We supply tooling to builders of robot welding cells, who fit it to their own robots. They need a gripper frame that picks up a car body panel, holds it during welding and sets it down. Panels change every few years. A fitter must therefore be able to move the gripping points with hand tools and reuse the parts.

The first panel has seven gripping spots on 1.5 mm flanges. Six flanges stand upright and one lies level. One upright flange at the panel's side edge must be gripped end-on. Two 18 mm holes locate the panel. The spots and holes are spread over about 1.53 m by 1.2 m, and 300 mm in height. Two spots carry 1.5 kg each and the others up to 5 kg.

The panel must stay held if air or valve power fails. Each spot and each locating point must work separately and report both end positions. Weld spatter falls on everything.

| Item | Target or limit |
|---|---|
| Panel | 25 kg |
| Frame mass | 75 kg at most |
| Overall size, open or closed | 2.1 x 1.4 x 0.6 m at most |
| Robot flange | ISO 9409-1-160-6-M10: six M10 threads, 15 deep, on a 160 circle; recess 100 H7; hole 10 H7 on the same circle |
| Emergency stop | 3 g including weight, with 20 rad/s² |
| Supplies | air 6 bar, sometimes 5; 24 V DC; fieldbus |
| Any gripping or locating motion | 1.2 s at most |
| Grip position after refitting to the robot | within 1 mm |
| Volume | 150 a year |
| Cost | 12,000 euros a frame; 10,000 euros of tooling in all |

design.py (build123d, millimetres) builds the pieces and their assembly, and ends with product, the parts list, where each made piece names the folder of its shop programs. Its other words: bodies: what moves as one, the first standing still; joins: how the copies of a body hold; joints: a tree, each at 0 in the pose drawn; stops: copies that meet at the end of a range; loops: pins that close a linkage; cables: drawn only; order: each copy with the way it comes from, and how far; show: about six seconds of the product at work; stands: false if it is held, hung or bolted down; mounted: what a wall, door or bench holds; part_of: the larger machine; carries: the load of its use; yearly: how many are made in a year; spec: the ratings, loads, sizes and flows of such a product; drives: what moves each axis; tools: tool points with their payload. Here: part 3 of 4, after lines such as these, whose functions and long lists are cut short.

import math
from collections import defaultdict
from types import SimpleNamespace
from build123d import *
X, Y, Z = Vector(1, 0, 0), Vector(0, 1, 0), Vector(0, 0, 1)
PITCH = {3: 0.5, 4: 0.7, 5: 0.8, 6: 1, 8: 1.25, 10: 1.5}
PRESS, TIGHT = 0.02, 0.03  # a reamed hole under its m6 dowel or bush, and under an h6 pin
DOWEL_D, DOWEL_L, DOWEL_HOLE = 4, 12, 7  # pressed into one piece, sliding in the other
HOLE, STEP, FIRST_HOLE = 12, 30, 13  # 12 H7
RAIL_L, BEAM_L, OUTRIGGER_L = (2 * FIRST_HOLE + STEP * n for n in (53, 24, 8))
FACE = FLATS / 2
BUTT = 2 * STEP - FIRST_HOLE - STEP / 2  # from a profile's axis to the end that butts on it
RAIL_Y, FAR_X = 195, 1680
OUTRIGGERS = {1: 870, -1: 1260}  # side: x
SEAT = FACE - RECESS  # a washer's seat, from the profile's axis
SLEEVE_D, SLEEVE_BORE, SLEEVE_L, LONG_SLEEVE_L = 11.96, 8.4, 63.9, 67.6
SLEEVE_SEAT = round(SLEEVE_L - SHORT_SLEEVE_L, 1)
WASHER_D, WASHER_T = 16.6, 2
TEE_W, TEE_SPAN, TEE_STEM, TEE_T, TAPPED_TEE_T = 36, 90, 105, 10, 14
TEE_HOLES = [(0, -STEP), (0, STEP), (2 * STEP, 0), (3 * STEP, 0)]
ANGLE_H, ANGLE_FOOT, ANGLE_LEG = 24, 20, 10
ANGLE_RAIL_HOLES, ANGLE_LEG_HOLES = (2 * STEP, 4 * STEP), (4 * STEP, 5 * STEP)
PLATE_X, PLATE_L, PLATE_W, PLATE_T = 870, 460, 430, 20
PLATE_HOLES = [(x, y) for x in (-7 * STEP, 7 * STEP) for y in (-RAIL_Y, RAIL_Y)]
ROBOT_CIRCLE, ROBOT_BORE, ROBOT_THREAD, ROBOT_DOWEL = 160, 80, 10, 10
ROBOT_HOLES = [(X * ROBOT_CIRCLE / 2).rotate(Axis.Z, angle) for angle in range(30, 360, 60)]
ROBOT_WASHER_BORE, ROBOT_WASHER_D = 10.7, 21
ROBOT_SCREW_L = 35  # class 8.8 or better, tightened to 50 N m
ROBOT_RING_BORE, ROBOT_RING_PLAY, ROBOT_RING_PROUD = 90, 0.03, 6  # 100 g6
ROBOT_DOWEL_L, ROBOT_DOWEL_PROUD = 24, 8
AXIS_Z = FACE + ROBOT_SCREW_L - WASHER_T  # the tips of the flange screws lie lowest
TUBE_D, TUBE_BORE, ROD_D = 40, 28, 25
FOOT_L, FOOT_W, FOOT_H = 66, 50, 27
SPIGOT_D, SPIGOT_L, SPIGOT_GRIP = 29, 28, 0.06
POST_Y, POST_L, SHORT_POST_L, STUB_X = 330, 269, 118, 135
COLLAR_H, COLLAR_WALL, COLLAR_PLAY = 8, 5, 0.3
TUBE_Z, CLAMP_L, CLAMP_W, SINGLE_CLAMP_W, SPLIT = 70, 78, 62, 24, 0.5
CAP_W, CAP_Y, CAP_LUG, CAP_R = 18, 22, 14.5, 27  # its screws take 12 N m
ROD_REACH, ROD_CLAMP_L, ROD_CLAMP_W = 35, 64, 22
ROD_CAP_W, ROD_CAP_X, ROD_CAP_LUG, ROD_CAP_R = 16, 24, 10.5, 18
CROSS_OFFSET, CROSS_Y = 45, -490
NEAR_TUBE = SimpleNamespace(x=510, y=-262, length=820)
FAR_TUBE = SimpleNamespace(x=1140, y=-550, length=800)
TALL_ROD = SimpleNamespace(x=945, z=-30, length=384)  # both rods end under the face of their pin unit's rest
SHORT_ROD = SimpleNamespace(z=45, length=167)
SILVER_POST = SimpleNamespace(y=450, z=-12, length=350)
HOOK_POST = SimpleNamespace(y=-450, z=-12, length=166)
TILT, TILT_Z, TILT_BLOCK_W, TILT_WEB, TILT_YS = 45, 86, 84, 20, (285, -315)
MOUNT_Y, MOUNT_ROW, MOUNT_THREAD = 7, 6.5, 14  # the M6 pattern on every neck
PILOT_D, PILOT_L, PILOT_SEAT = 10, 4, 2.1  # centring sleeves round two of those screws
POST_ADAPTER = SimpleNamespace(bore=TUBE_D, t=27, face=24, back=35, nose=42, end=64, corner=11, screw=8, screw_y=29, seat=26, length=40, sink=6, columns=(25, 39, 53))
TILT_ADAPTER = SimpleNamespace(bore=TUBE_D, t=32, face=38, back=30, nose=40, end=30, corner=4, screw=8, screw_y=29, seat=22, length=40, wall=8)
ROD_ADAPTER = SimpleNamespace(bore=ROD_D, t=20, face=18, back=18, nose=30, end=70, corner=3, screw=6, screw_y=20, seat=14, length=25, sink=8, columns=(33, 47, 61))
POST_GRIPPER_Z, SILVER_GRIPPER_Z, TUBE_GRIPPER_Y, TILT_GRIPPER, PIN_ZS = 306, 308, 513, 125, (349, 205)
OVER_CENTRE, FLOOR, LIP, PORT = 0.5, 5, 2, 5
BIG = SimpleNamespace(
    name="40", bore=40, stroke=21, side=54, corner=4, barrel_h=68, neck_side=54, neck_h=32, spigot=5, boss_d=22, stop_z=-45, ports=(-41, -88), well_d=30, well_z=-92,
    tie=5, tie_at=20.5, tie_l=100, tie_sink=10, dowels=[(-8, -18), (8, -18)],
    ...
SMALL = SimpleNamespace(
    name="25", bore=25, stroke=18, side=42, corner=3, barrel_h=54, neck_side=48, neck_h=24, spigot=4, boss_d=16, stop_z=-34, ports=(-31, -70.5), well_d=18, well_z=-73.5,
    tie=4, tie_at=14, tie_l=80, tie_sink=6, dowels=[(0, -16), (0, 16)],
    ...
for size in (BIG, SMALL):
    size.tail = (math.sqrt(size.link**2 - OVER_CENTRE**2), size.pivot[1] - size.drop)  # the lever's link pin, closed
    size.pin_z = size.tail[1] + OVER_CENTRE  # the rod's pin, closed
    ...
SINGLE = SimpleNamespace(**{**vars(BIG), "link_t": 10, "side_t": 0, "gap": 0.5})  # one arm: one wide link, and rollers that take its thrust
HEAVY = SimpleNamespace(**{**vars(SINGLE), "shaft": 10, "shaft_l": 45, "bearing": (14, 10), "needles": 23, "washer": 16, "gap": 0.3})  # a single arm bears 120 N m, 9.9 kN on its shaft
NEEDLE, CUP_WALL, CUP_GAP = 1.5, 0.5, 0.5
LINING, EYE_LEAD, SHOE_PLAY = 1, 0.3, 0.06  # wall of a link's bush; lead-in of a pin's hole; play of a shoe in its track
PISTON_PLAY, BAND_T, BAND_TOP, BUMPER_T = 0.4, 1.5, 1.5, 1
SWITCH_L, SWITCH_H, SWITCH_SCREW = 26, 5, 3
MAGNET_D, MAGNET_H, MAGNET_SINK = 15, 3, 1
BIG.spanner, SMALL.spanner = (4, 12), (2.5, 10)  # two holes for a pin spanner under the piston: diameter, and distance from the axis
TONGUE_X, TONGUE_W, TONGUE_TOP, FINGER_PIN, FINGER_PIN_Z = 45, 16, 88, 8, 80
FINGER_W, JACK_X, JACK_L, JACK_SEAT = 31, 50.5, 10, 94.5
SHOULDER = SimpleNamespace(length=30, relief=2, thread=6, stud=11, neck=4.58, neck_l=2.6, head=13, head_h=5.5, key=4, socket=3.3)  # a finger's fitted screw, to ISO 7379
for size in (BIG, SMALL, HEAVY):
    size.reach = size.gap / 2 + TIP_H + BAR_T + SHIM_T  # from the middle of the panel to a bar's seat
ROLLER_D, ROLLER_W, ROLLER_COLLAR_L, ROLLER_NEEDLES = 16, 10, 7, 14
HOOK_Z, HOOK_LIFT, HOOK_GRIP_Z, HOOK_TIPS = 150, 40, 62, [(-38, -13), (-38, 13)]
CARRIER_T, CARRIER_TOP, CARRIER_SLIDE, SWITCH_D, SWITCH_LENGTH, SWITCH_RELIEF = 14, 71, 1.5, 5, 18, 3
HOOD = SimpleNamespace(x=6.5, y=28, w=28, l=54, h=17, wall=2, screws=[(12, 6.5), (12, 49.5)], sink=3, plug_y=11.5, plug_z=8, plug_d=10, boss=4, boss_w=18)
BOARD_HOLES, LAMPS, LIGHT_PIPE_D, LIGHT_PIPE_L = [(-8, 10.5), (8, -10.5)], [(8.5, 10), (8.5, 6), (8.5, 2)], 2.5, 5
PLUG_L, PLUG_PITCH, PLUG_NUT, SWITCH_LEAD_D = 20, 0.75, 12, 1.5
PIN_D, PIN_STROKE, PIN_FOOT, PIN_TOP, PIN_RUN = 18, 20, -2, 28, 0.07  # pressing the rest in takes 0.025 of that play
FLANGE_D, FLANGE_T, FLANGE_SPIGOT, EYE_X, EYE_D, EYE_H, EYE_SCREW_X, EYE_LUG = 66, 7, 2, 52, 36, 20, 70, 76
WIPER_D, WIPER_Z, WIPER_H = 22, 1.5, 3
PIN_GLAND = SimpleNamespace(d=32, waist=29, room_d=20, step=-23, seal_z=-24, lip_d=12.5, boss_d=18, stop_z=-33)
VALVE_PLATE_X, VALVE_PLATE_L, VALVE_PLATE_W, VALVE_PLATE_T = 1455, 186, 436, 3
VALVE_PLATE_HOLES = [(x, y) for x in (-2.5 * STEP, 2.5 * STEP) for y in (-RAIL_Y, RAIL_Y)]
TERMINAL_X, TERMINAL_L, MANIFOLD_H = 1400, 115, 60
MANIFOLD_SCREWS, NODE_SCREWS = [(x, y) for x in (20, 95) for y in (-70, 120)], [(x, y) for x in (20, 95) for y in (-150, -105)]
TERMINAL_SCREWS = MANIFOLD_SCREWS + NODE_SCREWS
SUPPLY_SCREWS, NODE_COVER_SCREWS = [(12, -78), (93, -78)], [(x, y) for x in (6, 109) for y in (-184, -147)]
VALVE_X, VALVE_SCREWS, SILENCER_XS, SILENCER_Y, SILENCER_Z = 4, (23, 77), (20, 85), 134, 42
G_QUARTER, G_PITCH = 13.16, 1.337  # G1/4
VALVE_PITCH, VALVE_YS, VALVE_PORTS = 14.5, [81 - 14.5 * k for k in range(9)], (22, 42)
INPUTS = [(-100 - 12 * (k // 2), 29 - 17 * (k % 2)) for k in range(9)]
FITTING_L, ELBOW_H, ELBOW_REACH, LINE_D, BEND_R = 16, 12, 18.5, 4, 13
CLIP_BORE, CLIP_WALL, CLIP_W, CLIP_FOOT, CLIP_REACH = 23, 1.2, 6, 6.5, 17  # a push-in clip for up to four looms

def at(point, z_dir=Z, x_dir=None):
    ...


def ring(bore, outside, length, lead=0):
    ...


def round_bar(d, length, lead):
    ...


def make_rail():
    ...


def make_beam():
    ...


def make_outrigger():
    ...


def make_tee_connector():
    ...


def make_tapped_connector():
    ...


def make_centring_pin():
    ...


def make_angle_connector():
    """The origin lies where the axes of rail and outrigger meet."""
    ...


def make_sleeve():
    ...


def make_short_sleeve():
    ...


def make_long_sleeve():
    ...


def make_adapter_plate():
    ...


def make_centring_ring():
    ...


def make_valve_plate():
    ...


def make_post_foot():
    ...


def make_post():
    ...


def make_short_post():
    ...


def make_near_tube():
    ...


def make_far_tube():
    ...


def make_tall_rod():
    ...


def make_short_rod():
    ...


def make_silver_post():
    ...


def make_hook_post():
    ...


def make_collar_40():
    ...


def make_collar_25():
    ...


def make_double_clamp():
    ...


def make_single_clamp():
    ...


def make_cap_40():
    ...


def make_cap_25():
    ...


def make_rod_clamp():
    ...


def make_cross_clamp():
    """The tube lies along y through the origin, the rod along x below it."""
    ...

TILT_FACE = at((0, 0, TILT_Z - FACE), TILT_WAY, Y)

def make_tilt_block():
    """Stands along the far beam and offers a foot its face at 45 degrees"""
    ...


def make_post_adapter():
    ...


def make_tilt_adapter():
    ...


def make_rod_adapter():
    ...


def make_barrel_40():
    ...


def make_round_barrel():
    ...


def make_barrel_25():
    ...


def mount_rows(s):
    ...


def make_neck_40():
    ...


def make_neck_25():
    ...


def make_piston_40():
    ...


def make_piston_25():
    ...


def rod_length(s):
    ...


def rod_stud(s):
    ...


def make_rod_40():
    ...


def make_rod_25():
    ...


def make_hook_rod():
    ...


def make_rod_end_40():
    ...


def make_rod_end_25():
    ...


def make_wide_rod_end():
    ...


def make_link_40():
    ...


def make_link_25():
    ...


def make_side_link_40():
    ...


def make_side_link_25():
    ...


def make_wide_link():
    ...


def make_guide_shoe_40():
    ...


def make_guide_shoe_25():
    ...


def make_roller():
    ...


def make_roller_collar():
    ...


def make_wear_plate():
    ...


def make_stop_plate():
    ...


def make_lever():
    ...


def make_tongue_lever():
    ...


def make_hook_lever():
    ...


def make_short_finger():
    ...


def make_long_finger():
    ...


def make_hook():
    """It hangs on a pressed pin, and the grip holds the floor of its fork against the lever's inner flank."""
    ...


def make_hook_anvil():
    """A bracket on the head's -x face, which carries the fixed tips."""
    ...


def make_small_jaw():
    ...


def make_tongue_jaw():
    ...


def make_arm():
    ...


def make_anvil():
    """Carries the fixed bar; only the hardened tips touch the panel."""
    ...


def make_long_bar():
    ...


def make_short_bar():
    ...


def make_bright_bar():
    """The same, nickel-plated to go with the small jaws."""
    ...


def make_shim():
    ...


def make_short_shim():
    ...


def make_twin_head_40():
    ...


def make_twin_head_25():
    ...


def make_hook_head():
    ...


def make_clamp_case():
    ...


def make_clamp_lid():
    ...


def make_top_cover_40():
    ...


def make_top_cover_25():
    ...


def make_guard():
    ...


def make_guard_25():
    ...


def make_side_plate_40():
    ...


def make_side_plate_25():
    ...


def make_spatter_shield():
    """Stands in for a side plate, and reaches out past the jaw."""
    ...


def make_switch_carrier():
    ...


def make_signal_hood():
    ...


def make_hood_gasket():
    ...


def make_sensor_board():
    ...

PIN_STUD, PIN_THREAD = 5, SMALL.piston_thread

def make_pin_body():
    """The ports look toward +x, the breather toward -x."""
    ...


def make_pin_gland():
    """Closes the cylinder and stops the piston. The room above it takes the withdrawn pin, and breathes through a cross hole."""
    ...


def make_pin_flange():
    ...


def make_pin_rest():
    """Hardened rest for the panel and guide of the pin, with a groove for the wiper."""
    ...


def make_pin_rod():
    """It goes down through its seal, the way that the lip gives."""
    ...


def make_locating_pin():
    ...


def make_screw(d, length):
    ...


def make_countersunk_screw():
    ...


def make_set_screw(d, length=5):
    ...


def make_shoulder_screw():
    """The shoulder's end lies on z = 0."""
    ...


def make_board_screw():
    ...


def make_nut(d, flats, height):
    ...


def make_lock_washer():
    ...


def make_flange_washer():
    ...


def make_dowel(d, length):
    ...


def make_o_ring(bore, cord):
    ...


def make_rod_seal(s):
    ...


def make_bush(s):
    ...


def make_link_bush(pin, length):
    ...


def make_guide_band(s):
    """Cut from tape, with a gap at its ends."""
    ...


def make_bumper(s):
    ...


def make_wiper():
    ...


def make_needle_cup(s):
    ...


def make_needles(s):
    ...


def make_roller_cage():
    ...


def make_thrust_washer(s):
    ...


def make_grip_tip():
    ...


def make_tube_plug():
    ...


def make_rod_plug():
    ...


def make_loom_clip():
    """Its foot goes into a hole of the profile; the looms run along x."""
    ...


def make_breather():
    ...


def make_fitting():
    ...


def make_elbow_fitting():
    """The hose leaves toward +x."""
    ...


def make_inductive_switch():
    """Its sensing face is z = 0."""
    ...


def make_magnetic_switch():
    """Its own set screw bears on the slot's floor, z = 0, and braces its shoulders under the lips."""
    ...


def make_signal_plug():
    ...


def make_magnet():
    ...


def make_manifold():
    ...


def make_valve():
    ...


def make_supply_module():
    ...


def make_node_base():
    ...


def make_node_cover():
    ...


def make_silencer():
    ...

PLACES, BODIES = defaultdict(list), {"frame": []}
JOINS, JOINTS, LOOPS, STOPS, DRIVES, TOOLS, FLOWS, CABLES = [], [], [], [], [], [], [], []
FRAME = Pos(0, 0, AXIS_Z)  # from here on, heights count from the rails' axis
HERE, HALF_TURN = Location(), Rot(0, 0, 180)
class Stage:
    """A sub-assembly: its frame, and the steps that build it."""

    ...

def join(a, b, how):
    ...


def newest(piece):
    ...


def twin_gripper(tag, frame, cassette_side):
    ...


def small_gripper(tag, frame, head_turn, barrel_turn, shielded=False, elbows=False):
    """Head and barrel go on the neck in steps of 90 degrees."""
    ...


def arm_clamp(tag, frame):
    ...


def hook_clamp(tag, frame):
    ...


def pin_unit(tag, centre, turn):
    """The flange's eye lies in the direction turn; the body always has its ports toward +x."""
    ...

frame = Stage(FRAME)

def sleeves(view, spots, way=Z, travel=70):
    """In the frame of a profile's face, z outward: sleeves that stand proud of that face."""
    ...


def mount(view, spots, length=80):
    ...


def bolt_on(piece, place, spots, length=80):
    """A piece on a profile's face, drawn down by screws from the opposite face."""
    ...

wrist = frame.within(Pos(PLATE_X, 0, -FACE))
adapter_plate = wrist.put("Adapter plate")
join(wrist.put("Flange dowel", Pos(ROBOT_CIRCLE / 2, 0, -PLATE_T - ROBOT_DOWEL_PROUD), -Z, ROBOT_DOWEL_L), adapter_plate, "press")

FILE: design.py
join(wrist.put("Centring ring", Pos(0, 0, -PLATE_T - ROBOT_RING_PROUD), -Z, 12), adapter_plate, "glue")  # anaerobic retaining compound, with activator
right_rail, left_rail = frame.many("Rail", [Pos(BUTT, y, 0) for y in (-RAIL_Y, RAIL_Y)], Z, 20)
under = frame.within(Pos(PLATE_X, 0, -FACE) * Rot(180, 0, 0))
sleeves(under, PLATE_HOLES, -Z)
mount(under, PLATE_HOLES)
near_beam, _ = frame.many("Beam", [at((x, -BEAM_L / 2, 0), Z, Y) for x in (0, FAR_X)], Z, 70)
left_outrigger, right_outrigger = frame.many("Outrigger", [at((x, side * (RAIL_Y + BUTT), 0), Z, Y * side) for side, x in OUTRIGGERS.items()], Z, 70)
for centre, stem, up in [*(((x, y, 0), X * way, Z) for x, way in ((0, 1), (FAR_X, -1)) for y in (-RAIL_Y, RAIL_Y)), ((OUTRIGGERS[-1], -RAIL_Y, 0), -Y, -Z)]:
    junction = frame.within(at(centre, up, stem))
    junction.many("Long sleeve", [Pos(x, y, -FACE - SLEEVE_SEAT) for x, y in TEE_HOLES], Z, 70)
    junction.put("Tapped connector", Pos(0, 0, -FACE) * Rot(180, 0, 0), -Z, 10)
    connector = Stage(junction.frame * Pos(0, 0, FACE))
    join(connector.put("Tee connector"), connector.put("Centring pin", HERE, -Z, 10), "press")
    junction.fit(connector, Z, 12)
    junction.bolts(85, [(x, y, FACE + TEE_T) for x, y in TEE_HOLES], Z)

# The left outrigger meets its rail over the adapter plate: one connector on top, and an angle in each corner
bolt_on("Tapped connector", at((OUTRIGGERS[1], RAIL_Y, FACE), Z, Y), TEE_HOLES, 75)
corner = frame.within(Pos(OUTRIGGERS[1], RAIL_Y, 0))
corner.many("Long sleeve", [at((-LONG_SLEEVE_L / 2, y, 0), X) for y in ANGLE_LEG_HOLES], X, 70)
for side in (-1, 1):
    corner.put("Angle connector", Rot(0, 90 - 90 * side, 0), X * side, 8)
    spots = [(side * x, 0) for x in ANGLE_RAIL_HOLES]
    sleeves(corner.within(at((0, FACE, 0), Y, X)), spots, -Z)
    mount(corner.within(at((0, FACE, 0), Y, X)), spots)
corner.bolts(95, [(-FACE - ANGLE_LEG, y, 0) for y in ANGLE_LEG_HOLES], -X)
corner.nuts([(FACE + ANGLE_LEG, y, 0) for y in ANGLE_LEG_HOLES], X)

# ---- posts, tubes and rods

NEAR_PAIR, WIDE_PAIR = [(-STEP / 2, 0), (STEP / 2, 0)], [(-STEP, 0), (STEP, 0)]


def collar_on(stage, bore, place, travel):
    view, outside = stage.within(place), bore / 2 + COLLAR_WALL
    view.put(f"Collar {bore}", HERE, Z, travel)
    view.put("Set screw", at((outside, 0, COLLAR_H / 2), X), X, 7)

def footed_post(place, piece, length):
    stage = Stage(FRAME * place)
    join(stage.put("Post foot"), stage.put(piece, Pos(0, 0, FOOT_H), Z, SPIGOT_L + 4), "press")
    collar_on(stage, TUBE_D, Pos(0, 0, FOOT_H), length + 2)
    return stage


def plug_in(view, piece, tube, z):
    join(view.put(piece, Pos(0, 0, z), Z, 18), tube, "press")


def cap_on(view, body, tube, bore, place):
    """A cap and its two screws, in the frame of the tube's axis."""
    view, (d, length, x, lug) = view.within(place), (8, 30, STEP, CAP_LUG) if bore == TUBE_D else (6, 25, ROD_CAP_X, ROD_CAP_LUG)
    join(view.put(f"Cap {bore}", HERE, Z, bore / 2 + 4), tube, "clamp")
    view.screws(d, length, [(-x, 0, lug), (x, 0, lug)], Z)
    if [body, tube, "clamp"] not in JOINS:
        join(body, tube, "clamp")


def carry(piece, a, place, tube, unit, length, seats, travel, way=Z):
    """Screws an actuator to its adapter over two centring sleeves, slides that down its tube and clamps it."""
    view = Stage(FRAME * place)
    view.steps = unit.steps
    view.many("Centring sleeve", [at((-a.face - PILOT_L / 2, y, z), X) for _, y, z in seats if z >= 0], X, PILOT_L + 2)
    name = view.put(piece, HERE, X, 10)
    view.screws(6, length, seats, X)
    frame.within(place).fit(unit, way, travel)
    frame.within(place).screws(a.screw, a.length, [(a.seat, -a.screw_y, 0)], X)
    join(name, tube, "clamp")


def stand_post(place):
    view = frame.within(place)
    sleeves(view, NEAR_PAIR)
    view.fit(footed_post(place, "Post", POST_L), Z, 10)
    mount(view, NEAR_PAIR)
    return view


def rod_clamp(centre, out, piece, rod, turn=0):
    """An upright rod on the side of a profile whose axis passes through centre."""
    place = at(Vector(centre) + out * FACE, out, Z.cross(out))
    view, body = bolt_on("Rod clamp", place, NEAR_PAIR)
    axis = Vector(centre) + out * (FACE + ROD_REACH)
    name = frame.put(piece, Pos(axis + Z * rod.z), out, 30)
    cap_on(view, body, name, ROD_D, Pos(0, 0, ROD_REACH))
    collar_on(frame, ROD_D, at(axis + Z * ROD_CLAMP_W / 2, Z, out), rod.length)
    return axis, name


ENDS = {}
plug_in(stand_post(at((STUB_X, RAIL_Y + FACE, 0), Y, X)), "Tube plug", newest("Post"), FOOT_H + POST_L)
for tag, side, columns in (("G1", -1, POST_ADAPTER.columns[:2]), ("G2", 1, POST_ADAPTER.columns[1:])):
    a, foot = POST_ADAPTER, stand_post(at((0, side * POST_Y, FACE), Z, Y * side))
    place = Pos(0, side * POST_Y, POST_GRIPPER_Z)
    unit, ENDS[tag] = twin_gripper(tag, FRAME * place * Pos(-a.face - BIG.neck_side / 2, sum(columns) / 2, BIG.neck_h / 2), side)
    carry("Post adapter", a, place, newest("Post"), unit, 65, [(a.back - a.sink, y, z) for y in columns for z in (-MOUNT_ROW, MOUNT_ROW)], 45)
    plug_in(foot, "Tube plug", newest("Post"), FOOT_H + POST_L)

a = ROD_ADAPTER
axis, silver_post = rod_clamp((OUTRIGGERS[1], SILVER_POST.y, 0), X, "Silver post", SILVER_POST)
place = Pos(axis + Z * SILVER_GRIPPER_Z)
unit, ENDS["G3"] = small_gripper("G3", FRAME * place * Pos(-a.face - SMALL.neck_side / 2, sum(a.columns[:2]) / 2, SMALL.neck_h / 2), 0, 0, shielded=True)
carry("Rod adapter", a, place, silver_post, unit, 40, [(a.back - a.sink, y, 0) for y in a.columns[:2]], 45)

tubes = {}
for piece, tube, clamp, caps in (("Near tube", NEAR_TUBE, "Double clamp", (-CAP_Y, CAP_Y)), ("Far tube", FAR_TUBE, "Single clamp", (0,))):
    bodies = [bolt_on(clamp, Pos(tube.x, y, FACE), WIDE_PAIR) for y in (-RAIL_Y, RAIL_Y)]
    along = frame.within(at((tube.x, tube.y, TUBE_Z), Y, X))
    tubes[piece] = along.put(piece, HERE, -Y, 30)
    for view, body in bodies:
        for y in caps:
            cap_on(view, body, tubes[piece], TUBE_D, Pos(0, y, TUBE_Z - FACE))
    plug_in(along.within(Rot(180, 0, 0)), "Tube plug", tubes[piece], 0)

a, place = TILT_ADAPTER, at((NEAR_TUBE.x, TUBE_GRIPPER_Y, TUBE_Z), Y, -Z)
collar_on(frame, TUBE_D, at((NEAR_TUBE.x, RAIL_Y + CLAMP_W / 2, TUBE_Z), Y, X), NEAR_TUBE.y + NEAR_TUBE.length - RAIL_Y)
unit, ENDS["G4"] = small_gripper("G4", FRAME * place * Pos(-a.face - SMALL.neck_side / 2, 0, SMALL.neck_h / 2 + MOUNT_ROW), 90, 180, elbows=True)
carry("Tilt adapter", a, place, tubes["Near tube"], unit, 20, [(a.wall - a.face, y, MOUNT_ROW) for y in (-MOUNT_Y, MOUNT_Y)], 45)
for piece, tube in (("Near tube", NEAR_TUBE), ("Far tube", FAR_TUBE)):
    plug_in(frame.within(at((tube.x, tube.y, TUBE_Z), Y, X)), "Tube plug", tubes[piece], tube.length)

for tag, y in zip(("G5", "G6"), TILT_YS):
    foot_place = Pos(FAR_X, y, FACE) * TILT_FACE
    riser = footed_post(foot_place, "Short post", SHORT_POST_L)
    riser.put("Tilt block", TILT_FACE.inverse(), -Z, 10)
    riser.bolts(40, [(x, 0, -TILT_WEB) for x, _ in NEAR_PAIR], -Z)
    base, spots = frame.within(Pos(FAR_X, y, FACE)), [(0, x) for x, _ in WIDE_PAIR]
    sleeves(base, spots)
    base.fit(riser, Z, 10)
    mount(base, spots)
    place = foot_place * Pos(0, 0, TILT_GRIPPER) * Rot(0, 0, -90)
    unit, ENDS[tag] = arm_clamp(tag, FRAME * place * Pos(-a.face - BIG.neck_side / 2, 0, BIG.neck_h / 2))
    carry("Tilt adapter", a, place, newest("Short post"), unit, 20, [(a.wall - a.face, y, z) for y in (-MOUNT_Y, MOUNT_Y) for z in (-MOUNT_ROW, MOUNT_ROW)], 45)
    plug_in(frame.within(foot_place), "Tube plug", newest("Short post"), FOOT_H + SHORT_POST_L)

a = ROD_ADAPTER
axis, hook_post = rod_clamp((OUTRIGGERS[-1], HOOK_POST.y, 0), X, "Hook post", HOOK_POST)
unit, ENDS["G7"] = hook_clamp("G7", FRAME * Pos(axis + Vector(-a.face - BIG.neck_side / 2, -sum(a.columns[1:]) / 2, HOOK_Z)))
carry("Rod adapter", a, at(axis + Z * (HOOK_Z + mount_rows(BIG)[1]), -Z, X), hook_post, unit, 40, [(a.back - a.sink, y, 0) for y in a.columns[1:]], 25, -Z)

axis, tall_rod = rod_clamp((TALL_ROD.x, -RAIL_Y, 0), -Y, "Tall rod", TALL_ROD)
flange, ENDS["P1"] = pin_unit("P1", axis + Vector(EYE_X, 0, PIN_ZS[0]), 180)
join(flange, tall_rod, "clamp")
plug_in(frame.within(Pos(axis)), "Rod plug", tall_rod, TALL_ROD.z + TALL_ROD.length)

cross = frame.within(at((FAR_TUBE.x, CROSS_Y, TUBE_Z), -X, Z))
cross_clamp = cross.put("Cross clamp", HERE, -Z, 25)
for y in (-CAP_Y, CAP_Y):
    cap_on(cross, cross_clamp, tubes["Far tube"], TUBE_D, Pos(0, y, 0))
axis = Vector(FAR_TUBE.x + CROSS_OFFSET, CROSS_Y, 0)
short_rod = frame.put("Short rod", Pos(axis + Z * SHORT_ROD.z), X, 16)
cap_on(cross, cross_clamp, short_rod, ROD_D, at((0, 0, -CROSS_OFFSET), -Z, Y))
collar_on(frame, ROD_D, at(axis + Z * (TUBE_Z + CLAMP_L / 2), Z, Y), SHORT_ROD.length)
flange, ENDS["P2"] = pin_unit("P2", axis + Vector(0, -EYE_X, PIN_ZS[1]), 90)
join(flange, short_rod, "clamp")

# ---- the valve terminal

TERMINAL_Z = FACE + VALVE_PLATE_T
terminal = Stage(FRAME * Pos(TERMINAL_X, 0, TERMINAL_Z))
terminal.put("Valve plate", Pos(VALVE_PLATE_X - TERMINAL_X, 0, -VALVE_PLATE_T))
terminal.put("Manifold")
terminal.put("Node base")
terminal.screws(6, 12, [(x, y, -VALVE_PLATE_T) for x, y in TERMINAL_SCREWS], -Z)
terminal.put("Node cover", HERE, Z, 60)
terminal.screws(4, 20, [(x, y, 51) for x, y in NODE_COVER_SCREWS], Z)
terminal.put("Supply module")
terminal.screws(5, 40, [(x, y, MANIFOLD_H + 30) for x, y in SUPPLY_SCREWS], Z)
terminal.many("Valve", [Pos(VALVE_X, y, MANIFOLD_H) for y in VALVE_YS], Z, 45)
terminal.screws(3, 40, [(VALVE_X + x, y, MANIFOLD_H + 34) for x in VALVE_SCREWS for y in VALVE_YS], Z)
terminal.many("Silencer", [at((x, SILENCER_Y, SILENCER_Z), Y) for x in SILENCER_XS], Y, 14)
frame.many("Short sleeve", [Pos(VALVE_PLATE_X + x, y, -SEAT) for x, y in VALVE_PLATE_HOLES], Z, 65)
frame.fit(terminal, Z, 30)
frame.bolts(75, [(VALVE_PLATE_X + x, y, TERMINAL_Z) for x, y in VALVE_PLATE_HOLES], Z)
frame.nuts([(VALVE_PLATE_X + x, y, -SEAT) for x, y in VALVE_PLATE_HOLES], -Z)


wrist.many("Flange washer", [Pos(p) for p in ROBOT_HOLES], Z, 5)
wrist.screws(ROBOT_THREAD, ROBOT_SCREW_L, [p + Z * WASHER_T for p in ROBOT_HOLES], Z)

# ---- hoses and leads. Each actuator's three lines run as one loom, behind the posts and in clips on the profiles' far faces

LANE, UNDER = 4.7, -37.5  # a loom's place in a clip; the height at which it passes under a profile
CLIP_AT = SEAT + CLIP_REACH
LOW = CLIP_AT * math.sqrt(0.5)
RIGHT_Y, LEFT_Y = CLIP_AT - RAIL_Y, RAIL_Y + LOW
NEAR_CLIPS = {"G1": -285, "G2": 345}
for profile_name, centres, out, along in (
        (near_beam, [(0, y, 0) for y in NEAR_CLIPS.values()], X, Z),
        (right_rail, [(x, -RAIL_Y, 0) for x in (270, 570, 870, 1110, 1320)], Y, X),
        (left_rail, [(x, RAIL_Y, 0) for x in (225, 435, 615, 1125, 1305)], Y - Z, X),
        (left_outrigger, [(OUTRIGGERS[1], 390, 0)], X - Z, Y),
        (right_outrigger, [(OUTRIGGERS[-1], y, 0) for y in (-450, -330)], X - Z, Y)):
    for clip in frame.many("Loom clip", [at(Vector(p) + out.normalized() * SEAT, out, along) for p in centres], out.normalized(), CLIP_FOOT + 1):
        join(clip, profile_name, "press")


def on_right(lane, start_x, level):
    """Along the right rail's inner face in lane (y, z), and out to its own level under the valve plate."""
    y, z = RIGHT_Y + lane[0] * LANE, lane[1] * LANE
    return [(start_x, y, z), (1345, y, z), (1385, y + 8, level)]


def on_left(lane, start_x, turn_x, level):
    """Along the left rail's lower outer face, and under it to its own level."""
    y, z = LEFT_Y + lane[0] * LANE, -LOW + lane[1] * LANE
    return [(start_x, y, z), (turn_x - 45, y, z), (turn_x, y, UNDER), (turn_x, RAIL_Y - 35, UNDER), (turn_x, RAIL_Y - 75, level)]


def beside(ends, spine, lead):
    """Hoses that run straight out to an upright first run of their loom."""
    return [[(spine[0][0], spine[0][1] + 2 * k - 1, p.Z - AXIS_Z)] for k, (p, _) in enumerate(ends[:2])] + [lead], spine


def under_tilted(ends, y):
    """Out of the far side of a tilted clamp, and back between its barrel and its block."""
    (upper, _), (lower, _), _ = ends
    return [[(upper.X, y + 70, upper.Z - AXIS_Z), (1637, y + 70, 63)], [(lower.X, y + 62, lower.Z - AXIS_Z), (1632, y + 62, 60)], [(1490, y - 50, 96), (1520, y - 50, 62), (1600, y - 50, 56)]]


ROUTES = {  # the corners of the two hoses and the lead on their own, then of their loom
    "G5": (under_tilted(ENDS["G5"], TILT_YS[0]), [(1634, TILT_YS[0] - 55, 62), (1642, 190, 62), (1642, 120, 62)]),
    "G2": beside(ENDS["G2"], [(26, 376, 205), (26, 376, 130), (CLIP_AT, NEAR_CLIPS["G2"], 60), (CLIP_AT, NEAR_CLIPS["G2"], UNDER), *on_left((-1, -1), 110, 1410, -10)],
                 [(22, 426, 333), (26, 415, 280), (26, 378, 228)]),
    "G4": ([[(556, 500, 165), (556, 465, 128)], [(548, 461, 165), (548, 456, 128)], [(529, 434, 132), (546, 438, 112)]],
           [(548, 447, 90), (536, 442, 56), (536, 290, 56), (548, 262, 40), (548, 250, UNDER), *on_left((1, -1), 585, 1435, -19)]),
    "G3": beside(ENDS["G3"], [(966, 482, 195), (966, 482, -LOW), (OUTRIGGERS[1] + LOW, 425, -LOW), (OUTRIGGERS[1] + LOW, 290, -LOW), *on_left((1, 1), 960, 1460, UNDER)],
                 [(895, 508, 222), (960, 486, 218)]),
    "P1": ([[(1062, -260, 319), (1062, -256, 254)], [(1052, -260, 277), (1052, -254, 246)], [(997, -241, 256)]],
           [(1000, -247, 236), (968, -247, 216), (968, -247, 70), (985, -215, 40), (1005, -160, 40), *on_right((1, 1), 1050, 8)]),
    "G1": beside(ENDS["G1"], [(CLIP_AT, NEAR_CLIPS["G1"], 170), (CLIP_AT, NEAR_CLIPS["G1"], UNDER), (190, RIGHT_Y + LANE, UNDER), *on_right((1, -1), 235, -1)],
                 [(-118, -348, 333), (-118, -338, 298), (-32, -333, 298), (-32, -333, 210), (-8, -294, 204), (CLIP_AT, NEAR_CLIPS["G1"], 196)]),
    "P2": ([[(1246, -542, 175), (1246, -538, 104)], [(1238, -542, 133), (1238, -538, 102)], [(1185, -524, 112), (1230, -532, 104)]],
           [(1238, -535, 80), (1232, -510, 52), (1222, -445, 52), (1166, -420, 58), (1166, -275, 58), (1192, -230, 40), (1200, -165, 40), *on_right((-1, 1), 1250, 17)]),
    "G7": ([[(1280, -572, 109), (1280, -568, 55)], [(1280, -566, 62)], [(1354, -454, 201), (1354, -470, 125), (1330, -535, 72), (1292, -564, 50)]],
           [(1284, -564, 25), (OUTRIGGERS[-1] + LOW, -500, -LOW), (OUTRIGGERS[-1] + LOW, -280, -LOW), (1345, -240, UNDER), (1350, -150, UNDER), (1390, -125, -28)]),
    "G6": (under_tilted(ENDS["G6"], TILT_YS[1]), [(1634, TILT_YS[1] + 100, 72), (1652, -185, 72)]),
}


def strand(spine, k):
    """The k-th of three lines that lie side by side along a spine."""
    spine, points = [Vector(p) for p in spine], []
    ways = [(b - a).normalized() for a, b in zip(spine, spine[1:])]
    side = ways[0].cross(Vector(1, 2, 3)).normalized().rotate(Axis((0, 0, 0), ways[0]), 120 * k)
    for p, before, after in zip(spine, ways[:1] + ways, ways + ways[-1:]):
        middle = (before + after).normalized()
        points.append(p + (side - before * (side.dot(middle) / before.dot(middle))) * 0.6 * LINE_D)
        side -= middle * 2 * side.dot(middle)
    return points


def line(corners, finish):
    """A hose or lead that runs straight from corner to corner, and rounds each at BEND_R."""
    through = [(corners[0], corners[1] - corners[0])]
    for a, b, c in zip(corners, corners[1:], corners[2:]):
        tangent = max(1, BEND_R * math.tan(math.radians((b - a).get_angle(c - b)) / 2))
        through += [(b - (b - a).normalized() * tangent, b - a), (b + (c - b).normalized() * tangent, c - b)]
    through.append((corners[-1], corners[-1] - corners[-2]))
    return {"d": LINE_D, "finish": finish, "through": [["frame", frame.point(p), frame.way(way.normalized())] for p, way in through]}


for (tag, (starts, spine)), valve_y, socket_at in zip(ROUTES.items(), VALVE_YS, INPUTS):
    for k, (y, z) in enumerate([*((valve_y, z) for z in VALVE_PORTS), socket_at]):
        (mouth, way), loom, rear = ENDS[tag][k], strand(spine, k), TERMINAL_X + TERMINAL_L
        mouth, last, upper, end = mouth - Z * AXIS_Z, loom[-1], z > VALVE_PORTS[0], Vector(rear - 5, y, TERMINAL_Z + z)
        riser, level = 1566 + 8 * upper, spine[-1][2] + (2.4, -2.4, 0)[k]
        tail = [(1535, y, level), (riser, y, level), (riser, y, end.Z)] if last.X < rear else [(last.X, y, end.Z)]
        CABLES.append(line([Vector(p) for p in (mouth, mouth + way * 6, *starts[k], *loom, *tail, end)], "dark grey rubber" if k == 2 else "black plastic"))


def placed(piece, part):
    return [place * part for place in PLACES[piece]]


if __name__ == "__main__":
    assembly = Compound(children=[
        *placed("Adapter plate", make_adapter_plate()),  # Adapter plate
        *placed("Flange dowel", make_dowel(ROBOT_DOWEL, ROBOT_DOWEL_L)),  # Flange dowel
        *placed("Centring ring", make_centring_ring()),  # Centring ring
        *placed("Flange washer", make_flange_washer()),  # Flange washer
        *placed("Rail", make_rail()),  # Rail
        *placed("Sleeve", make_sleeve()),  # Sleeve
        *placed("Lock washer", make_lock_washer()),  # Lock washer
        *placed("Beam", make_beam()),  # Beam
        *placed("Outrigger", make_outrigger()),  # Outrigger
        *placed("Long sleeve", make_long_sleeve()),  # Long sleeve
        *placed("Tapped connector", make_tapped_connector()),  # Tapped connector
        *placed("Tee connector", make_tee_connector()),  # Tee connector
        *placed("Centring pin", make_centring_pin()),  # Centring pin
        *placed("Angle connector", make_angle_connector()),  # Angle connector
        *placed("Nut M8", make_nut(8, 13, 6.8)),  # Nut M8
        *placed("Post foot", make_post_foot()),  # Post foot
        *placed("Post", make_post()),  # Post
        *placed("Collar 40", make_collar_40()),  # Collar 40
        *placed("Set screw", make_set_screw(4)),  # Set screw
        *placed("Tube plug", make_tube_plug()),  # Tube plug
        *placed("Twin head 40", make_twin_head_40()),  # Twin head 40
        *placed("Rod end 40", make_rod_end_40()),  # Rod end 40
        *placed("Link 40", make_link_40()),  # Link 40
        *placed("Side link 40", make_side_link_40()),  # Side link 40
        *placed("Link bush 8x6", make_link_bush(BIG.pin, BIG.link_t)),  # Link bush 8x6
        *placed("Link bush 8x4", make_link_bush(BIG.pin, BIG.side_t)),  # Link bush 8x4
        *placed("Link pin 40", make_dowel(BIG.pin, BIG.slot - 2)),  # Link pin 40
        *placed("Lever", make_lever()),  # Lever
        *placed("Tongue lever", make_tongue_lever()),  # Tongue lever
        *placed("Thrust washer 8", make_thrust_washer(BIG)),  # Thrust washer 8
        *placed("Needle cup 8", make_needle_cup(BIG)),  # Needle cup 8
        *placed("Needles 8", make_needles(BIG)),  # Needles 8
        *placed("Shaft 8", make_dowel(BIG.shaft, BIG.shaft_l)),  # Shaft 8
        *placed("Guide pin 40", make_dowel(BIG.pin, BIG.guide_l)),  # Guide pin 40
        *placed("Guide shoe 40", make_guide_shoe_40()),  # Guide shoe 40
        *placed("Neck 40", make_neck_40()),  # Neck 40
        *placed("Rod bush 40", make_bush(BIG)),  # Rod bush 40
        *placed("Rod seal 40", make_rod_seal(BIG)),  # Rod seal 40
        *placed("Dowel", make_dowel(DOWEL_D, DOWEL_L)),  # Dowel
        *placed("Barrel ring 40", make_o_ring(BIG.bore - 0.5, 2)),  # Barrel ring 40
        *placed("Piston 40", make_piston_40()),  # Piston 40
        *placed("Piston ring 40", make_o_ring(BIG.ring, BIG.cord)),  # Piston ring 40
        *placed("Guide band 40", make_guide_band(BIG)),  # Guide band 40
        *placed("Rod 40", make_rod_40()),  # Rod 40
        *placed("Barrel 40", make_barrel_40()),  # Barrel 40
        *placed("Bumper 40", make_bumper(BIG)),  # Bumper 40
        *placed("Fitting", make_fitting()),  # Fitting
        *placed("Port plug", make_set_screw(PORT)),  # Port plug
        *placed("Top cover 40", make_top_cover_40()),  # Top cover 40
        *placed("Cover screw", make_countersunk_screw()),  # Cover screw
        *placed("Guard", make_guard()),  # Guard
        *placed("Side plate 40", make_side_plate_40()),  # Side plate 40
        *placed("Switch carrier", make_switch_carrier()),  # Switch carrier
        *placed("Inductive switch", make_inductive_switch()),  # Inductive switch
        *placed("Switch nut", make_nut(5, 8, 2.7)),  # Switch nut
        *placed("Hood gasket", make_hood_gasket()),  # Hood gasket
        *placed("Signal hood", make_signal_hood()),  # Signal hood
        *placed("Light pipe", round_bar(LIGHT_PIPE_D, LIGHT_PIPE_L, 0.2)),  # Light pipe
        *placed("Plug nut", make_nut(HOOD.plug_d, PLUG_NUT, HOOD.wall)),  # Plug nut
        *placed("Sensor board", make_sensor_board()),  # Sensor board
        *placed("Board screw", make_board_screw()),  # Board screw
        *placed("Signal plug", make_signal_plug()),  # Signal plug
        *placed("Long finger", make_long_finger()),  # Long finger
        *placed("Shim", make_shim()),  # Shim
        *placed("Long bar", make_long_bar()),  # Long bar
        *placed("Grip tip", make_grip_tip()),  # Grip tip
        *placed("Short finger", make_short_finger()),  # Short finger
        *placed("Shoulder screw", make_shoulder_screw()),  # Shoulder screw
        *placed("Washer M6", ring(6.4, 12, 1.6)),  # Washer M6
        *placed("Nut M6", make_nut(6, 10, 5.2)),  # Nut M6
        *placed("Jack screw", make_set_screw(5, JACK_L)),  # Jack screw
        *placed("Centring sleeve", ring(6.4, PILOT_D - PRESS, PILOT_L, 0.2)),  # Centring sleeve
        *placed("Post adapter", make_post_adapter()),  # Post adapter
        *placed("Rod clamp", make_rod_clamp()),  # Rod clamp
        *placed("Silver post", make_silver_post()),  # Silver post
        *placed("Cap 25", make_cap_25()),  # Cap 25
        *placed("Collar 25", make_collar_25()),  # Collar 25
        *placed("Twin head 25", make_twin_head_25()),  # Twin head 25
        *placed("Rod end 25", make_rod_end_25()),  # Rod end 25
        *placed("Link 25", make_link_25()),  # Link 25
        *placed("Side link 25", make_side_link_25()),  # Side link 25
        *placed("Link bush 5x5", make_link_bush(SMALL.pin, SMALL.link_t)),  # Link bush 5x5
        *placed("Link bush 5x3", make_link_bush(SMALL.pin, SMALL.side_t)),  # Link bush 5x3
        *placed("Link pin 25", make_dowel(SMALL.pin, SMALL.slot - 2)),  # Link pin 25
        *placed("Small jaw", make_small_jaw()),  # Small jaw
        *placed("Tongue jaw", make_tongue_jaw()),  # Tongue jaw
        *placed("Thrust washer 6", make_thrust_washer(SMALL)),  # Thrust washer 6
        *placed("Needle cup 6", make_needle_cup(SMALL)),  # Needle cup 6
        *placed("Needles 6", make_needles(SMALL)),  # Needles 6
        *placed("Shaft 6", make_dowel(SMALL.shaft, SMALL.shaft_l)),  # Shaft 6
        *placed("Guide pin 25", make_dowel(SMALL.pin, SMALL.guide_l)),  # Guide pin 25
        *placed("Guide shoe 25", make_guide_shoe_25()),  # Guide shoe 25
        *placed("Neck 25", make_neck_25()),  # Neck 25
        *placed("Rod bush 25", make_bush(SMALL)),  # Rod bush 25
        *placed("Rod seal 25", make_rod_seal(SMALL)),  # Rod seal 25
        *placed("Barrel ring 25", make_o_ring(SMALL.bore - 0.5, 2)),  # Barrel ring 25
        *placed("Piston 25", make_piston_25()),  # Piston 25
        *placed("Piston ring 25", make_o_ring(SMALL.ring, SMALL.cord)),  # Piston ring 25
        *placed("Guide band 25", make_guide_band(SMALL)),  # Guide band 25
        *placed("Magnet", make_magnet()),  # Magnet
        *placed("Rod 25", make_rod_25()),  # Rod 25
        *placed("Barrel 25", make_barrel_25()),  # Barrel 25
        *placed("Bumper 25", make_bumper(SMALL)),  # Bumper 25
        *placed("Magnetic switch", make_magnetic_switch()),  # Magnetic switch
        *placed("Switch screw", make_set_screw(SWITCH_SCREW, SWITCH_H)),  # Switch screw
        *placed("Top cover 25", make_top_cover_25()),  # Top cover 25
        *placed("Guard 25", make_guard_25()),  # Guard 25
        *placed("Spatter shield", make_spatter_shield()),  # Spatter shield
        *placed("Side plate 25", make_side_plate_25()),  # Side plate 25
        *placed("Bright bar", make_bright_bar()),  # Bright bar
        *placed("Short shim", make_short_shim()),  # Short shim
        *placed("Rod adapter", make_rod_adapter()),  # Rod adapter
        *placed("Double clamp", make_double_clamp()),  # Double clamp
        *placed("Near tube", make_near_tube()),  # Near tube
        *placed("Cap 40", make_cap_40()),  # Cap 40
        *placed("Single clamp", make_single_clamp()),  # Single clamp
        *placed("Far tube", make_far_tube()),  # Far tube
        *placed("Elbow fitting", make_elbow_fitting()),  # Elbow fitting
        *placed("Tilt adapter", make_tilt_adapter()),  # Tilt adapter
        *placed("Short post", make_short_post()),  # Short post
        *placed("Tilt block", make_tilt_block()),  # Tilt block
        *placed("Clamp case", make_clamp_case()),  # Clamp case
        *placed("Needle cup 10", make_needle_cup(HEAVY)),  # Needle cup 10
        *placed("Needles 10", make_needles(HEAVY)),  # Needles 10
        *placed("Wear plate", make_wear_plate()),  # Wear plate
        *placed("Stop plate", make_stop_plate()),  # Stop plate
        *placed("Wide rod end", make_wide_rod_end()),  # Wide rod end
        *placed("Wide link", make_wide_link()),  # Wide link
        *placed("Link bush 8x10", make_link_bush(SINGLE.pin, SINGLE.link_t)),  # Link bush 8x10
        *placed("Thrust washer 10", make_thrust_washer(HEAVY)),  # Thrust washer 10
        *placed("Roller", make_roller()),  # Roller
        *placed("Roller cage", make_roller_cage()),  # Roller cage
        *placed("Roller collar", make_roller_collar()),  # Roller collar
        *placed("Arm", make_arm()),  # Arm
        *placed("Shaft 10", make_dowel(HEAVY.shaft, HEAVY.shaft_l)),  # Shaft 10
        *placed("Case dowel", make_dowel(DOWEL_D, 16)),  # Case dowel
        *placed("Clamp lid", make_clamp_lid()),  # Clamp lid
        *placed("Release plug", make_set_screw(8, 8)),  # Release plug
        *placed("Anvil", make_anvil()),  # Anvil
        *placed("Short bar", make_short_bar()),  # Short bar
        *placed("Hook post", make_hook_post()),  # Hook post
        *placed("Hook head", make_hook_head()),  # Hook head
        *placed("Hook lever", make_hook_lever()),  # Hook lever
        *placed("Hook rod", make_hook_rod()),  # Hook rod
        *placed("Round barrel", make_round_barrel()),  # Round barrel
        *placed("Hook anvil", make_hook_anvil()),  # Hook anvil
        *placed("Tip shim", make_thrust_washer(SMALL)),  # Tip shim
        *placed("Hook", make_hook()),  # Hook
        *placed("Hook pin", make_dowel(FINGER_PIN, SINGLE.shaft_l)),  # Hook pin
        *placed("Tall rod", make_tall_rod()),  # Tall rod
        *placed("Pin flange", make_pin_flange()),  # Pin flange
        *placed("Pin rest", make_pin_rest()),  # Pin rest
        *placed("Pin ring", make_wiper()),  # Pin ring
        *placed("Locating pin", make_locating_pin()),  # Locating pin
        *placed("Pin body", make_pin_body()),  # Pin body
        *placed("Pin gland", make_pin_gland()),  # Pin gland
        *placed("Pin rod", make_pin_rod()),  # Pin rod
        *placed("Breather", make_breather()),  # Breather
        *placed("Rod plug", make_rod_plug()),  # Rod plug
        *placed("Cross clamp", make_cross_clamp()),  # Cross clamp
        *placed("Short rod", make_short_rod()),  # Short rod
        *placed("Valve plate", make_valve_plate()),  # Valve plate
        *placed("Manifold", make_manifold()),  # Manifold
        *placed("Node base", make_node_base()),  # Node base
        *placed("Node cover", make_node_cover()),  # Node cover
        *placed("Supply module", make_supply_module()),  # Supply module
        *placed("Valve", make_valve()),  # Valve
        *placed("Silencer", make_silencer()),  # Silencer
        *placed("Short sleeve", make_short_sleeve()),  # Short sleeve
        *placed("Loom clip", make_loom_clip()),  # Loom clip

        *placed("Screw M3x6", make_screw(3, 6)),  # Screw M3x6
        *placed("Screw M3x20", make_screw(3, 20)),  # Screw M3x20
        *placed("Screw M3x40", make_screw(3, 40)),  # Screw M3x40
        *placed("Screw M4x10", make_screw(4, 10)),  # Screw M4x10
        *placed("Screw M4x12", make_screw(4, 12)),  # Screw M4x12
        *placed("Screw M4x20", make_screw(4, 20)),  # Screw M4x20
        *placed("Screw M4x80", make_screw(4, 80)),  # Screw M4x80
        *placed("Screw M5x12", make_screw(5, 12)),  # Screw M5x12
        *placed("Screw M5x20", make_screw(5, 20)),  # Screw M5x20
        *placed("Screw M5x30", make_screw(5, 30)),  # Screw M5x30
        *placed("Screw M5x40", make_screw(5, 40)),  # Screw M5x40
        *placed("Screw M5x100", make_screw(5, 100)),  # Screw M5x100
        *placed("Screw M6x12", make_screw(6, 12)),  # Screw M6x12
        *placed("Screw M6x20", make_screw(6, 20)),  # Screw M6x20
        *placed("Screw M6x25", make_screw(6, 25)),  # Screw M6x25
        *placed("Screw M6x40", make_screw(6, 40)),  # Screw M6x40
        *placed("Screw M6x65", make_screw(6, 65)),  # Screw M6x65
        *placed("Screw M8x30", make_screw(8, 30)),  # Screw M8x30
        *placed("Screw M8x40", make_screw(8, 40)),  # Screw M8x40
        *placed("Screw M8x75", make_screw(8, 75)),  # Screw M8x75
        *placed("Screw M8x80", make_screw(8, 80)),  # Screw M8x80
        *placed("Screw M8x85", make_screw(8, 85)),  # Screw M8x85
        *placed("Screw M8x95", make_screw(8, 95)),  # Screw M8x95
        *placed("Screw M10x35", make_screw(ROBOT_THREAD, ROBOT_SCREW_L)),  # Screw M10x35
    ])

BLACK, BRIGHT, SATIN, BLUED, BRONZE = "#1e1e20 anodised aluminium", "aluminium", "#b4b6ba paint", "blackened steel", "#a88c58 anodised aluminium"
AL6061, AL6063, AL7075, ALLOY, CASE_STEEL = "aluminium 6061-T6", "aluminium 6063-T6", "aluminium 7075-T6", "alloy steel 42CrMo4", "case-hardening steel 16MnCr5"
LINED = "mild steel strip with sintered bronze and PTFE lining"
NODE = "fieldbus node with 18 PNP inputs and 18 valve outputs, 24 V DC, with electronic fuses, IP65"


def thread(male, d, start, end, pitch=None):
    return {"male": male, "d": d, "pitch": pitch or PITCH[d], "from": list(start), "to": list(end)}


def made(material, finish, *names):
    return {name: {"folder": name.lower().replace(" ", "_"), "material": material, "finish": finish} for name in names}


def bought(name, material, finish, grams, **more):
    return {"bought": name, "material": material, "finish": finish, "grams": grams, **more}


PIECES = {
    **made(AL6063, BLACK, "Rail", "Beam", "Outrigger"),
    **made(AL7075, BLACK, "Tee connector", "Tapped connector", "Angle connector"),
    **made("free-cutting steel 11SMnPb30", BLUED, "Sleeve", "Short sleeve", "Long sleeve", "Centring pin"),
    **made(AL6061, BLACK, "Post foot", "Post", "Short post", "Double clamp", "Single clamp", "Cross clamp", "Rod clamp", "Cap 40", "Cap 25", "Tilt block"),
    **made(AL6061, BRONZE, "Tall rod", "Short rod"),
    **made(AL6061, BRIGHT, "Adapter plate", "Centring ring", "Valve plate", "Near tube", "Far tube", "Silver post", "Hook post", "Collar 40", "Collar 25", "Post adapter", "Tilt adapter", "Rod adapter", "Piston 40", "Piston 25",
           "Twin head 40", "Twin head 25", "Hook head", "Clamp case", "Clamp lid", "Side plate 40", "Side plate 25", "Spatter shield", "Switch carrier", "Top cover 25", "Hook anvil", "Pin flange", "Pin gland"),
    **made(AL6061, "#a4a6aa anodised aluminium", "Neck 40", "Neck 25"),
    **made(AL6061, "#bfc0c4 anodised aluminium", "Barrel 40", "Barrel 25", "Round barrel", "Pin body"),
    **made("hardened shaft steel", "ground steel", "Rod 40", "Rod 25", "Hook rod", "Pin rod"),
    **made(ALLOY, BLUED, "Rod end 40", "Rod end 25", "Lever", "Tongue lever", "Hook lever", "Arm", "Anvil", "Long finger", "Short finger", "Hook", "Long bar", "Short bar", "Pin rest",
           "Wide rod end", "Link 40", "Link 25", "Side link 40", "Side link 25", "Wide link", "Guide shoe 40", "Guide shoe 25", "Roller collar"),
    **made(ALLOY, "nickel", "Small jaw", "Tongue jaw", "Bright bar"),
    **made(CASE_STEEL, BLUED, "Wear plate", "Stop plate"),
    **made("steel C45", BLUED, "Locating pin"),
    **made(CASE_STEEL, "ground steel", "Roller"),
    **made("mild steel S235", BLUED, "Top cover 40", "Guard", "Guard 25"),
    **made("stainless steel 304", "stainless steel", "Shim", "Short shim"),
    **made("PA12", "black plastic", "Signal hood"),
    **made("rubber NBR", "black rubber", "Hood gasket"),
    **made("FR4", "green plastic", "Sensor board"),
    **{name: {"bought": f"ISO4762 {name.split()[1]}", "finish": "zinc steel" if name in ("Screw M8x30", "Screw M8x80", "Screw M8x95") else BLUED} for name in PLACES if name.startswith("Screw")},
    "Cover screw": {"bought": "ISO10642 M3x8", "finish": BLUED},
    "Set screw": {"bought": "ISO4026 M4x5"},
    "Jack screw": {"bought": f"ISO4026 M5x{JACK_L}"},
    "Release plug": {"bought": "ISO4026 M8x8"},
    "Shoulder screw": bought(f"shoulder screw {FINGER_PIN} x {SHOULDER.length}, M6, ISO 7379, 12.9", "alloy steel 12.9", BLUED, 19, threads=[thread(True, SHOULDER.thread, (0, 0, -SHOULDER.neck_l), (0, 0, -SHOULDER.stud))]),
    "Washer M6": {"bought": "ISO7089 M6", "finish": BLUED},
    "Nut M6": {"bought": "ISO4032 M6", "finish": BLUED},
    "Port plug": bought("sealing screw plug M5 x 5, hex socket, pre-coated with sealant, 10 bar", "steel", "zinc steel", 0.6, threads=[thread(True, PORT, (0, 0, 0), (0, 0, -5))]),
    "Board screw": {"bought": "TAPPING 2.2x6.5"},
    "Nut M8": {"bought": "ISO4032 M8"},
    "Magnet": {"bought": f"MAGNET {MAGNET_D}x{MAGNET_H}"},
    "Pin ring": bought(f"snap-in wiper ring {PIN_D} x {WIPER_D} x {WIPER_H}, NBR", "rubber NBR", "black rubber", 0.4),
    "Breather": bought("breather plug M5 with sintered filter", "PA6", "black plastic", 0.8, threads=[thread(True, PORT, (0, 0, 0), (0, 0, -4))]),
    "Lock washer": bought("wedge-lock washer pair M8, 8.7 x 16.6 x 2", "hardened steel", "zinc steel", 2.4),
    "Flange washer": bought(f"wedge-lock washer pair M{ROBOT_THREAD}, {ROBOT_WASHER_BORE} x {ROBOT_WASHER_D} x {WASHER_T}", "hardened steel", "zinc steel", 3.8),
    "Flange dowel": bought(f"hardened dowel pin {ROBOT_DOWEL} m6 x {ROBOT_DOWEL_L}, steel, ISO 8734", "hardened steel, 60 HRC", "ground steel", 14.7),
    "Case dowel": bought("hardened dowel pin 4 m6 x 16, steel, ISO 8734", "hardened steel, 60 HRC", "ground steel", 1.6),
    "Dowel": bought(f"hardened dowel pin {DOWEL_D} m6 x {DOWEL_L}, steel, ISO 8734", "hardened steel, 60 HRC", "ground steel", 1.2),
    "Hook pin": bought(f"hardened and ground pin {FINGER_PIN} h6 x {SINGLE.shaft_l}, steel", "hardened steel, 60 HRC", "ground steel", 16),
    "Centring sleeve": bought(f"centring sleeve {PILOT_D} g6 x 6.4 x {PILOT_L}, for M6", "stainless steel", "stainless steel", 1.4),
    "Roller cage": bought(f"needle roller and cage assembly K{SINGLE.pin}x{SINGLE.pin + 2 * NEEDLE:g}x{ROLLER_W}, greased", "bearing steel 100Cr6 needles in a steel cage", "bright steel", 2),
    "Grip tip": bought("serrated gripper pad 12 x 9.6, stud M6, hardened", "hardened steel, 58 HRC", "bright steel", 9, threads=[thread(True, 6, (0, 0, 0), (0, 0, -8))]),
    "Tip shim": bought("shim ring 6 x 12 x 1, hardened steel, DIN 988", "hardened steel", "bright steel", 0.6),
    "Tube plug": bought("tube end plug for tube dia. 40 x 6", "polyethylene", "#f0e232 plastic", 6),
    "Rod plug": bought("ribbed cap plug for hole dia. 10", "polyethylene", "#f0e232 plastic", 2),
    "Loom clip": bought(f"push-in cable clip with latched loop, for hole dia. {HOLE} and bundles to {CLIP_BORE}", "PA6", "black plastic", 1.5),
    "Fitting": bought("push-in pneumatic fitting M5, 4 mm tube, straight, 10 bar", "brass", "nickel", 5, threads=[thread(True, PORT, (0, 0, 0), (0, 0, -4))]),
    "Elbow fitting": bought("push-in elbow M5, 4 mm tube, swivelling, 10 bar", "brass", "nickel", 5, threads=[thread(True, PORT, (0, 0, 0), (0, 0, -4))]),
    "Inductive switch": bought(f"inductive proximity switch M5 x 0.5 x {SWITCH_LENGTH}, PNP normally open, 10-30 V, 1.5 mm, lead with keyed ZH plug", "stainless steel", "stainless steel", 3,
                               threads=[thread(True, SWITCH_D, (0, 0, 0), (0, 0, SWITCH_LENGTH), 0.5)]),
    "Switch nut": {"bought": "ISO4035 M5x0.5"},
    "Magnetic switch": bought("two-point magnetic cylinder switch for T-slot, PNP, 10-30 V", "PA6-GF30", "black plastic", 3, threads=[thread(False, SWITCH_SCREW, (0, 0, 0.3), (0, 0, SWITCH_H))]),
    "Switch screw": {"bought": f"ISO4026 M{SWITCH_SCREW}x{SWITCH_H}"},
    "Signal plug": bought("circular connector M12 A, 4 pins, sealed panel plug M10 x 0.75 with cable socket, lead with keyed ZH plug, 250 V, 4 A", "brass", "#77797c paint", 14,
                          threads=[thread(True, HOOD.plug_d, (0, 0, 0), (0, 0, -HOOD.boss - HOOD.wall), PLUG_PITCH)]),
    "Plug nut": bought(f"panel nut M10 x 0.75, {PLUG_NUT} across flats", "brass", "nickel", 0.8, threads=[thread(False, HOOD.plug_d, (0, 0, 0), (0, 0, HOOD.wall), PLUG_PITCH)]),
    "Light pipe": bought(f"light pipe {LIGHT_PIPE_D} x {LIGHT_PIPE_L}, clear", "PC", "clear", 0.03),
    "Manifold": bought("pneumatic valve manifold, 9 stations, push-in ports 4 mm, 10 bar", "aluminium", SATIN, 1900, threads=[
        *(thread(False, 6, (x, y, 0), (x, y, 12)) for x, y in MANIFOLD_SCREWS),
        *(thread(False, 5, (x, y, MANIFOLD_H), (x, y, MANIFOLD_H - 13)) for x, y in SUPPLY_SCREWS),
        *(thread(False, 3, (VALVE_X + x, y, MANIFOLD_H), (VALVE_X + x, y, MANIFOLD_H - 8)) for x in VALVE_SCREWS for y in VALVE_YS),
        *(thread(False, G_QUARTER, (x, SILENCER_Y, SILENCER_Z), (x, SILENCER_Y - 12, SILENCER_Z), G_PITCH) for x in SILENCER_XS)]),
    "Valve": bought("bistable 5/2 solenoid valve with exhaust throttles, plugs into its sub-base, 14 mm, 24 V DC 1 W", "PA6-GF30", "black plastic", 90),
    "Supply module": bought("air supply module with inlet coupling and padlockable 3/2 shut-off valve that vents the manifold, 6 bar", "aluminium", "#e8e8ea paint", 550),
    "Node base": bought(NODE, "aluminium", "#55565a paint", 480, threads=[
        *(thread(False, 6, (x, y, 0), (x, y, 12)) for x, y in NODE_SCREWS), *(thread(False, 4, (x, y, 40), (x, y, 28)) for x, y in NODE_COVER_SCREWS)]),
    "Node cover": bought("connection block for the fieldbus node, M12 sockets, 24 V DC", "PA6-GF30", "#dcdde0 plastic", 210),
    "Silencer": bought("pneumatic silencer G1/4, aluminium body", "aluminium", BRIGHT, 40, threads=[thread(True, G_QUARTER, (0, 0, 0), (0, 0, -10), G_PITCH)]),
}
for s, grams in ((BIG, 1), (SMALL, 0.5), (HEAVY, 1.5)):
    needle = f"drawn cup needle bearing {s.series}{s.shaft:02}{s.bearing[1]:02}, {s.shaft} x {s.bearing[0]} x {s.bearing[1]}, greased"
    PIECES.update({
        f"Needle cup {s.shaft}": bought(needle, "case-hardened sheet steel", "bright steel", 1.65 * grams),
        f"Needles {s.shaft}": bought(needle, "bearing steel 100Cr6 needles", "bright steel", 1.35 * grams),
        f"Thrust washer {s.shaft}": bought(f"shim ring {s.shaft} x {s.washer} x 1, hardened steel, DIN 988", "hardened steel", "bright steel", 0.8 * grams),
        f"Shaft {s.shaft}": bought(f"hardened and ground pin {s.shaft} h6 x {s.shaft_l}, steel", "hardened steel, 60 HRC", "ground steel", 16 * grams),
    })
for s, grams in ((BIG, 1), (SMALL, 0.5)):
    PIECES.update({
        f"Piston ring {s.name}": {"bought": f"ORING {s.ring}x{s.cord}"},
        f"Barrel ring {s.name}": {"bought": f"ORING {s.bore - 0.5}x2"},
        f"Rod seal {s.name}": bought(f"pneumatic rod seal {s.rod} x {s.seal[0]} x {s.seal[1]}, NBR lip ring, 10 bar", "rubber NBR", "black rubber", 0.8 * grams),
        f"Rod bush {s.name}": bought(f"wrapped composite bush {s.rod} x {s.rod + 2} x {s.bush}", LINED, "tin-plated steel", 4 * grams),
        f"Guide band {s.name}": bought(f"piston guide tape {s.band_w} x {BAND_T}, cut to length", "PTFE", "#6b4f35 plastic", 2 * grams**2),
        f"Bumper {s.name}": bought(f"flat rubber washer {s.well_d} x {s.bore - 1} x {BUMPER_T}, NBR 90 Shore A", "rubber NBR", "black rubber", 0.6 * grams),
        **{f"{name} pin {s.name}": bought(f"hardened and ground pin {s.pin} h6 x {length}, steel", "hardened steel, 60 HRC", "ground steel", round(0.00617 * s.pin**2 * length, 1))
           for name, length in (("Link", s.slot - 2), ("Guide", s.guide_l))},
    })
    PIECES[f"Piston {s.name}"]["threads"] = [thread(False, s.thread, (0, 0, 0), (0, 0, -s.piston_thread))]
for s, length in ((BIG, BIG.link_t), (BIG, BIG.side_t), (SINGLE, SINGLE.link_t), (SMALL, SMALL.link_t), (SMALL, SMALL.side_t)):
    PIECES[f"Link bush {s.pin}x{length}"] = bought(f"wrapped composite bush {s.pin} x {s.pin + 2 * LINING} x {length}", LINED, "tin-plated steel", round(0.024 * (s.pin + LINING) * length, 1))
for name, s, top in (("Rod 40", BIG, rod_length(BIG)), ("Rod 25", SMALL, rod_length(SMALL)), ("Hook rod", BIG, rod_length(BIG) + HOOK_LIFT)):
    PIECES[name]["threads"] = [thread(True, s.thread, (0, 0, -2), (0, 0, -s.stud)), thread(True, s.eye_thread, (0, 0, top + 2), (0, 0, top + rod_stud(s)))]
for name, s in (("Rod end 40", BIG), ("Rod end 25", SMALL), ("Wide rod end", SINGLE)):
    PIECES[name]["threads"] = [thread(False, s.eye_thread, (0, 0, -s.fork[2]), (0, 0, -s.fork[0]))]
PIECES["Pin rod"]["threads"] = [thread(True, SMALL.thread, (0, 0, PIN_GLAND.stop_z - 2), (0, 0, PIN_GLAND.stop_z - SMALL.stud)), thread(True, PIN_STUD, (0, 0, PIN_FOOT + 2), (0, 0, PIN_FOOT + SMALL.stud))]
PIECES["Locating pin"]["threads"] = [thread(False, PIN_STUD, (0, 0, PIN_FOOT), (0, 0, PIN_FOOT + PIN_THREAD))]
PIECES[f"Screw M{ROBOT_THREAD}x{ROBOT_SCREW_L}"]["hosted"] = True  # its female thread is the wrist flange's

OPEN = {joint["name"]: joint["range"][1] for joint in JOINTS if joint["type"] == "slide"}
PINS = ("P1", "P2")
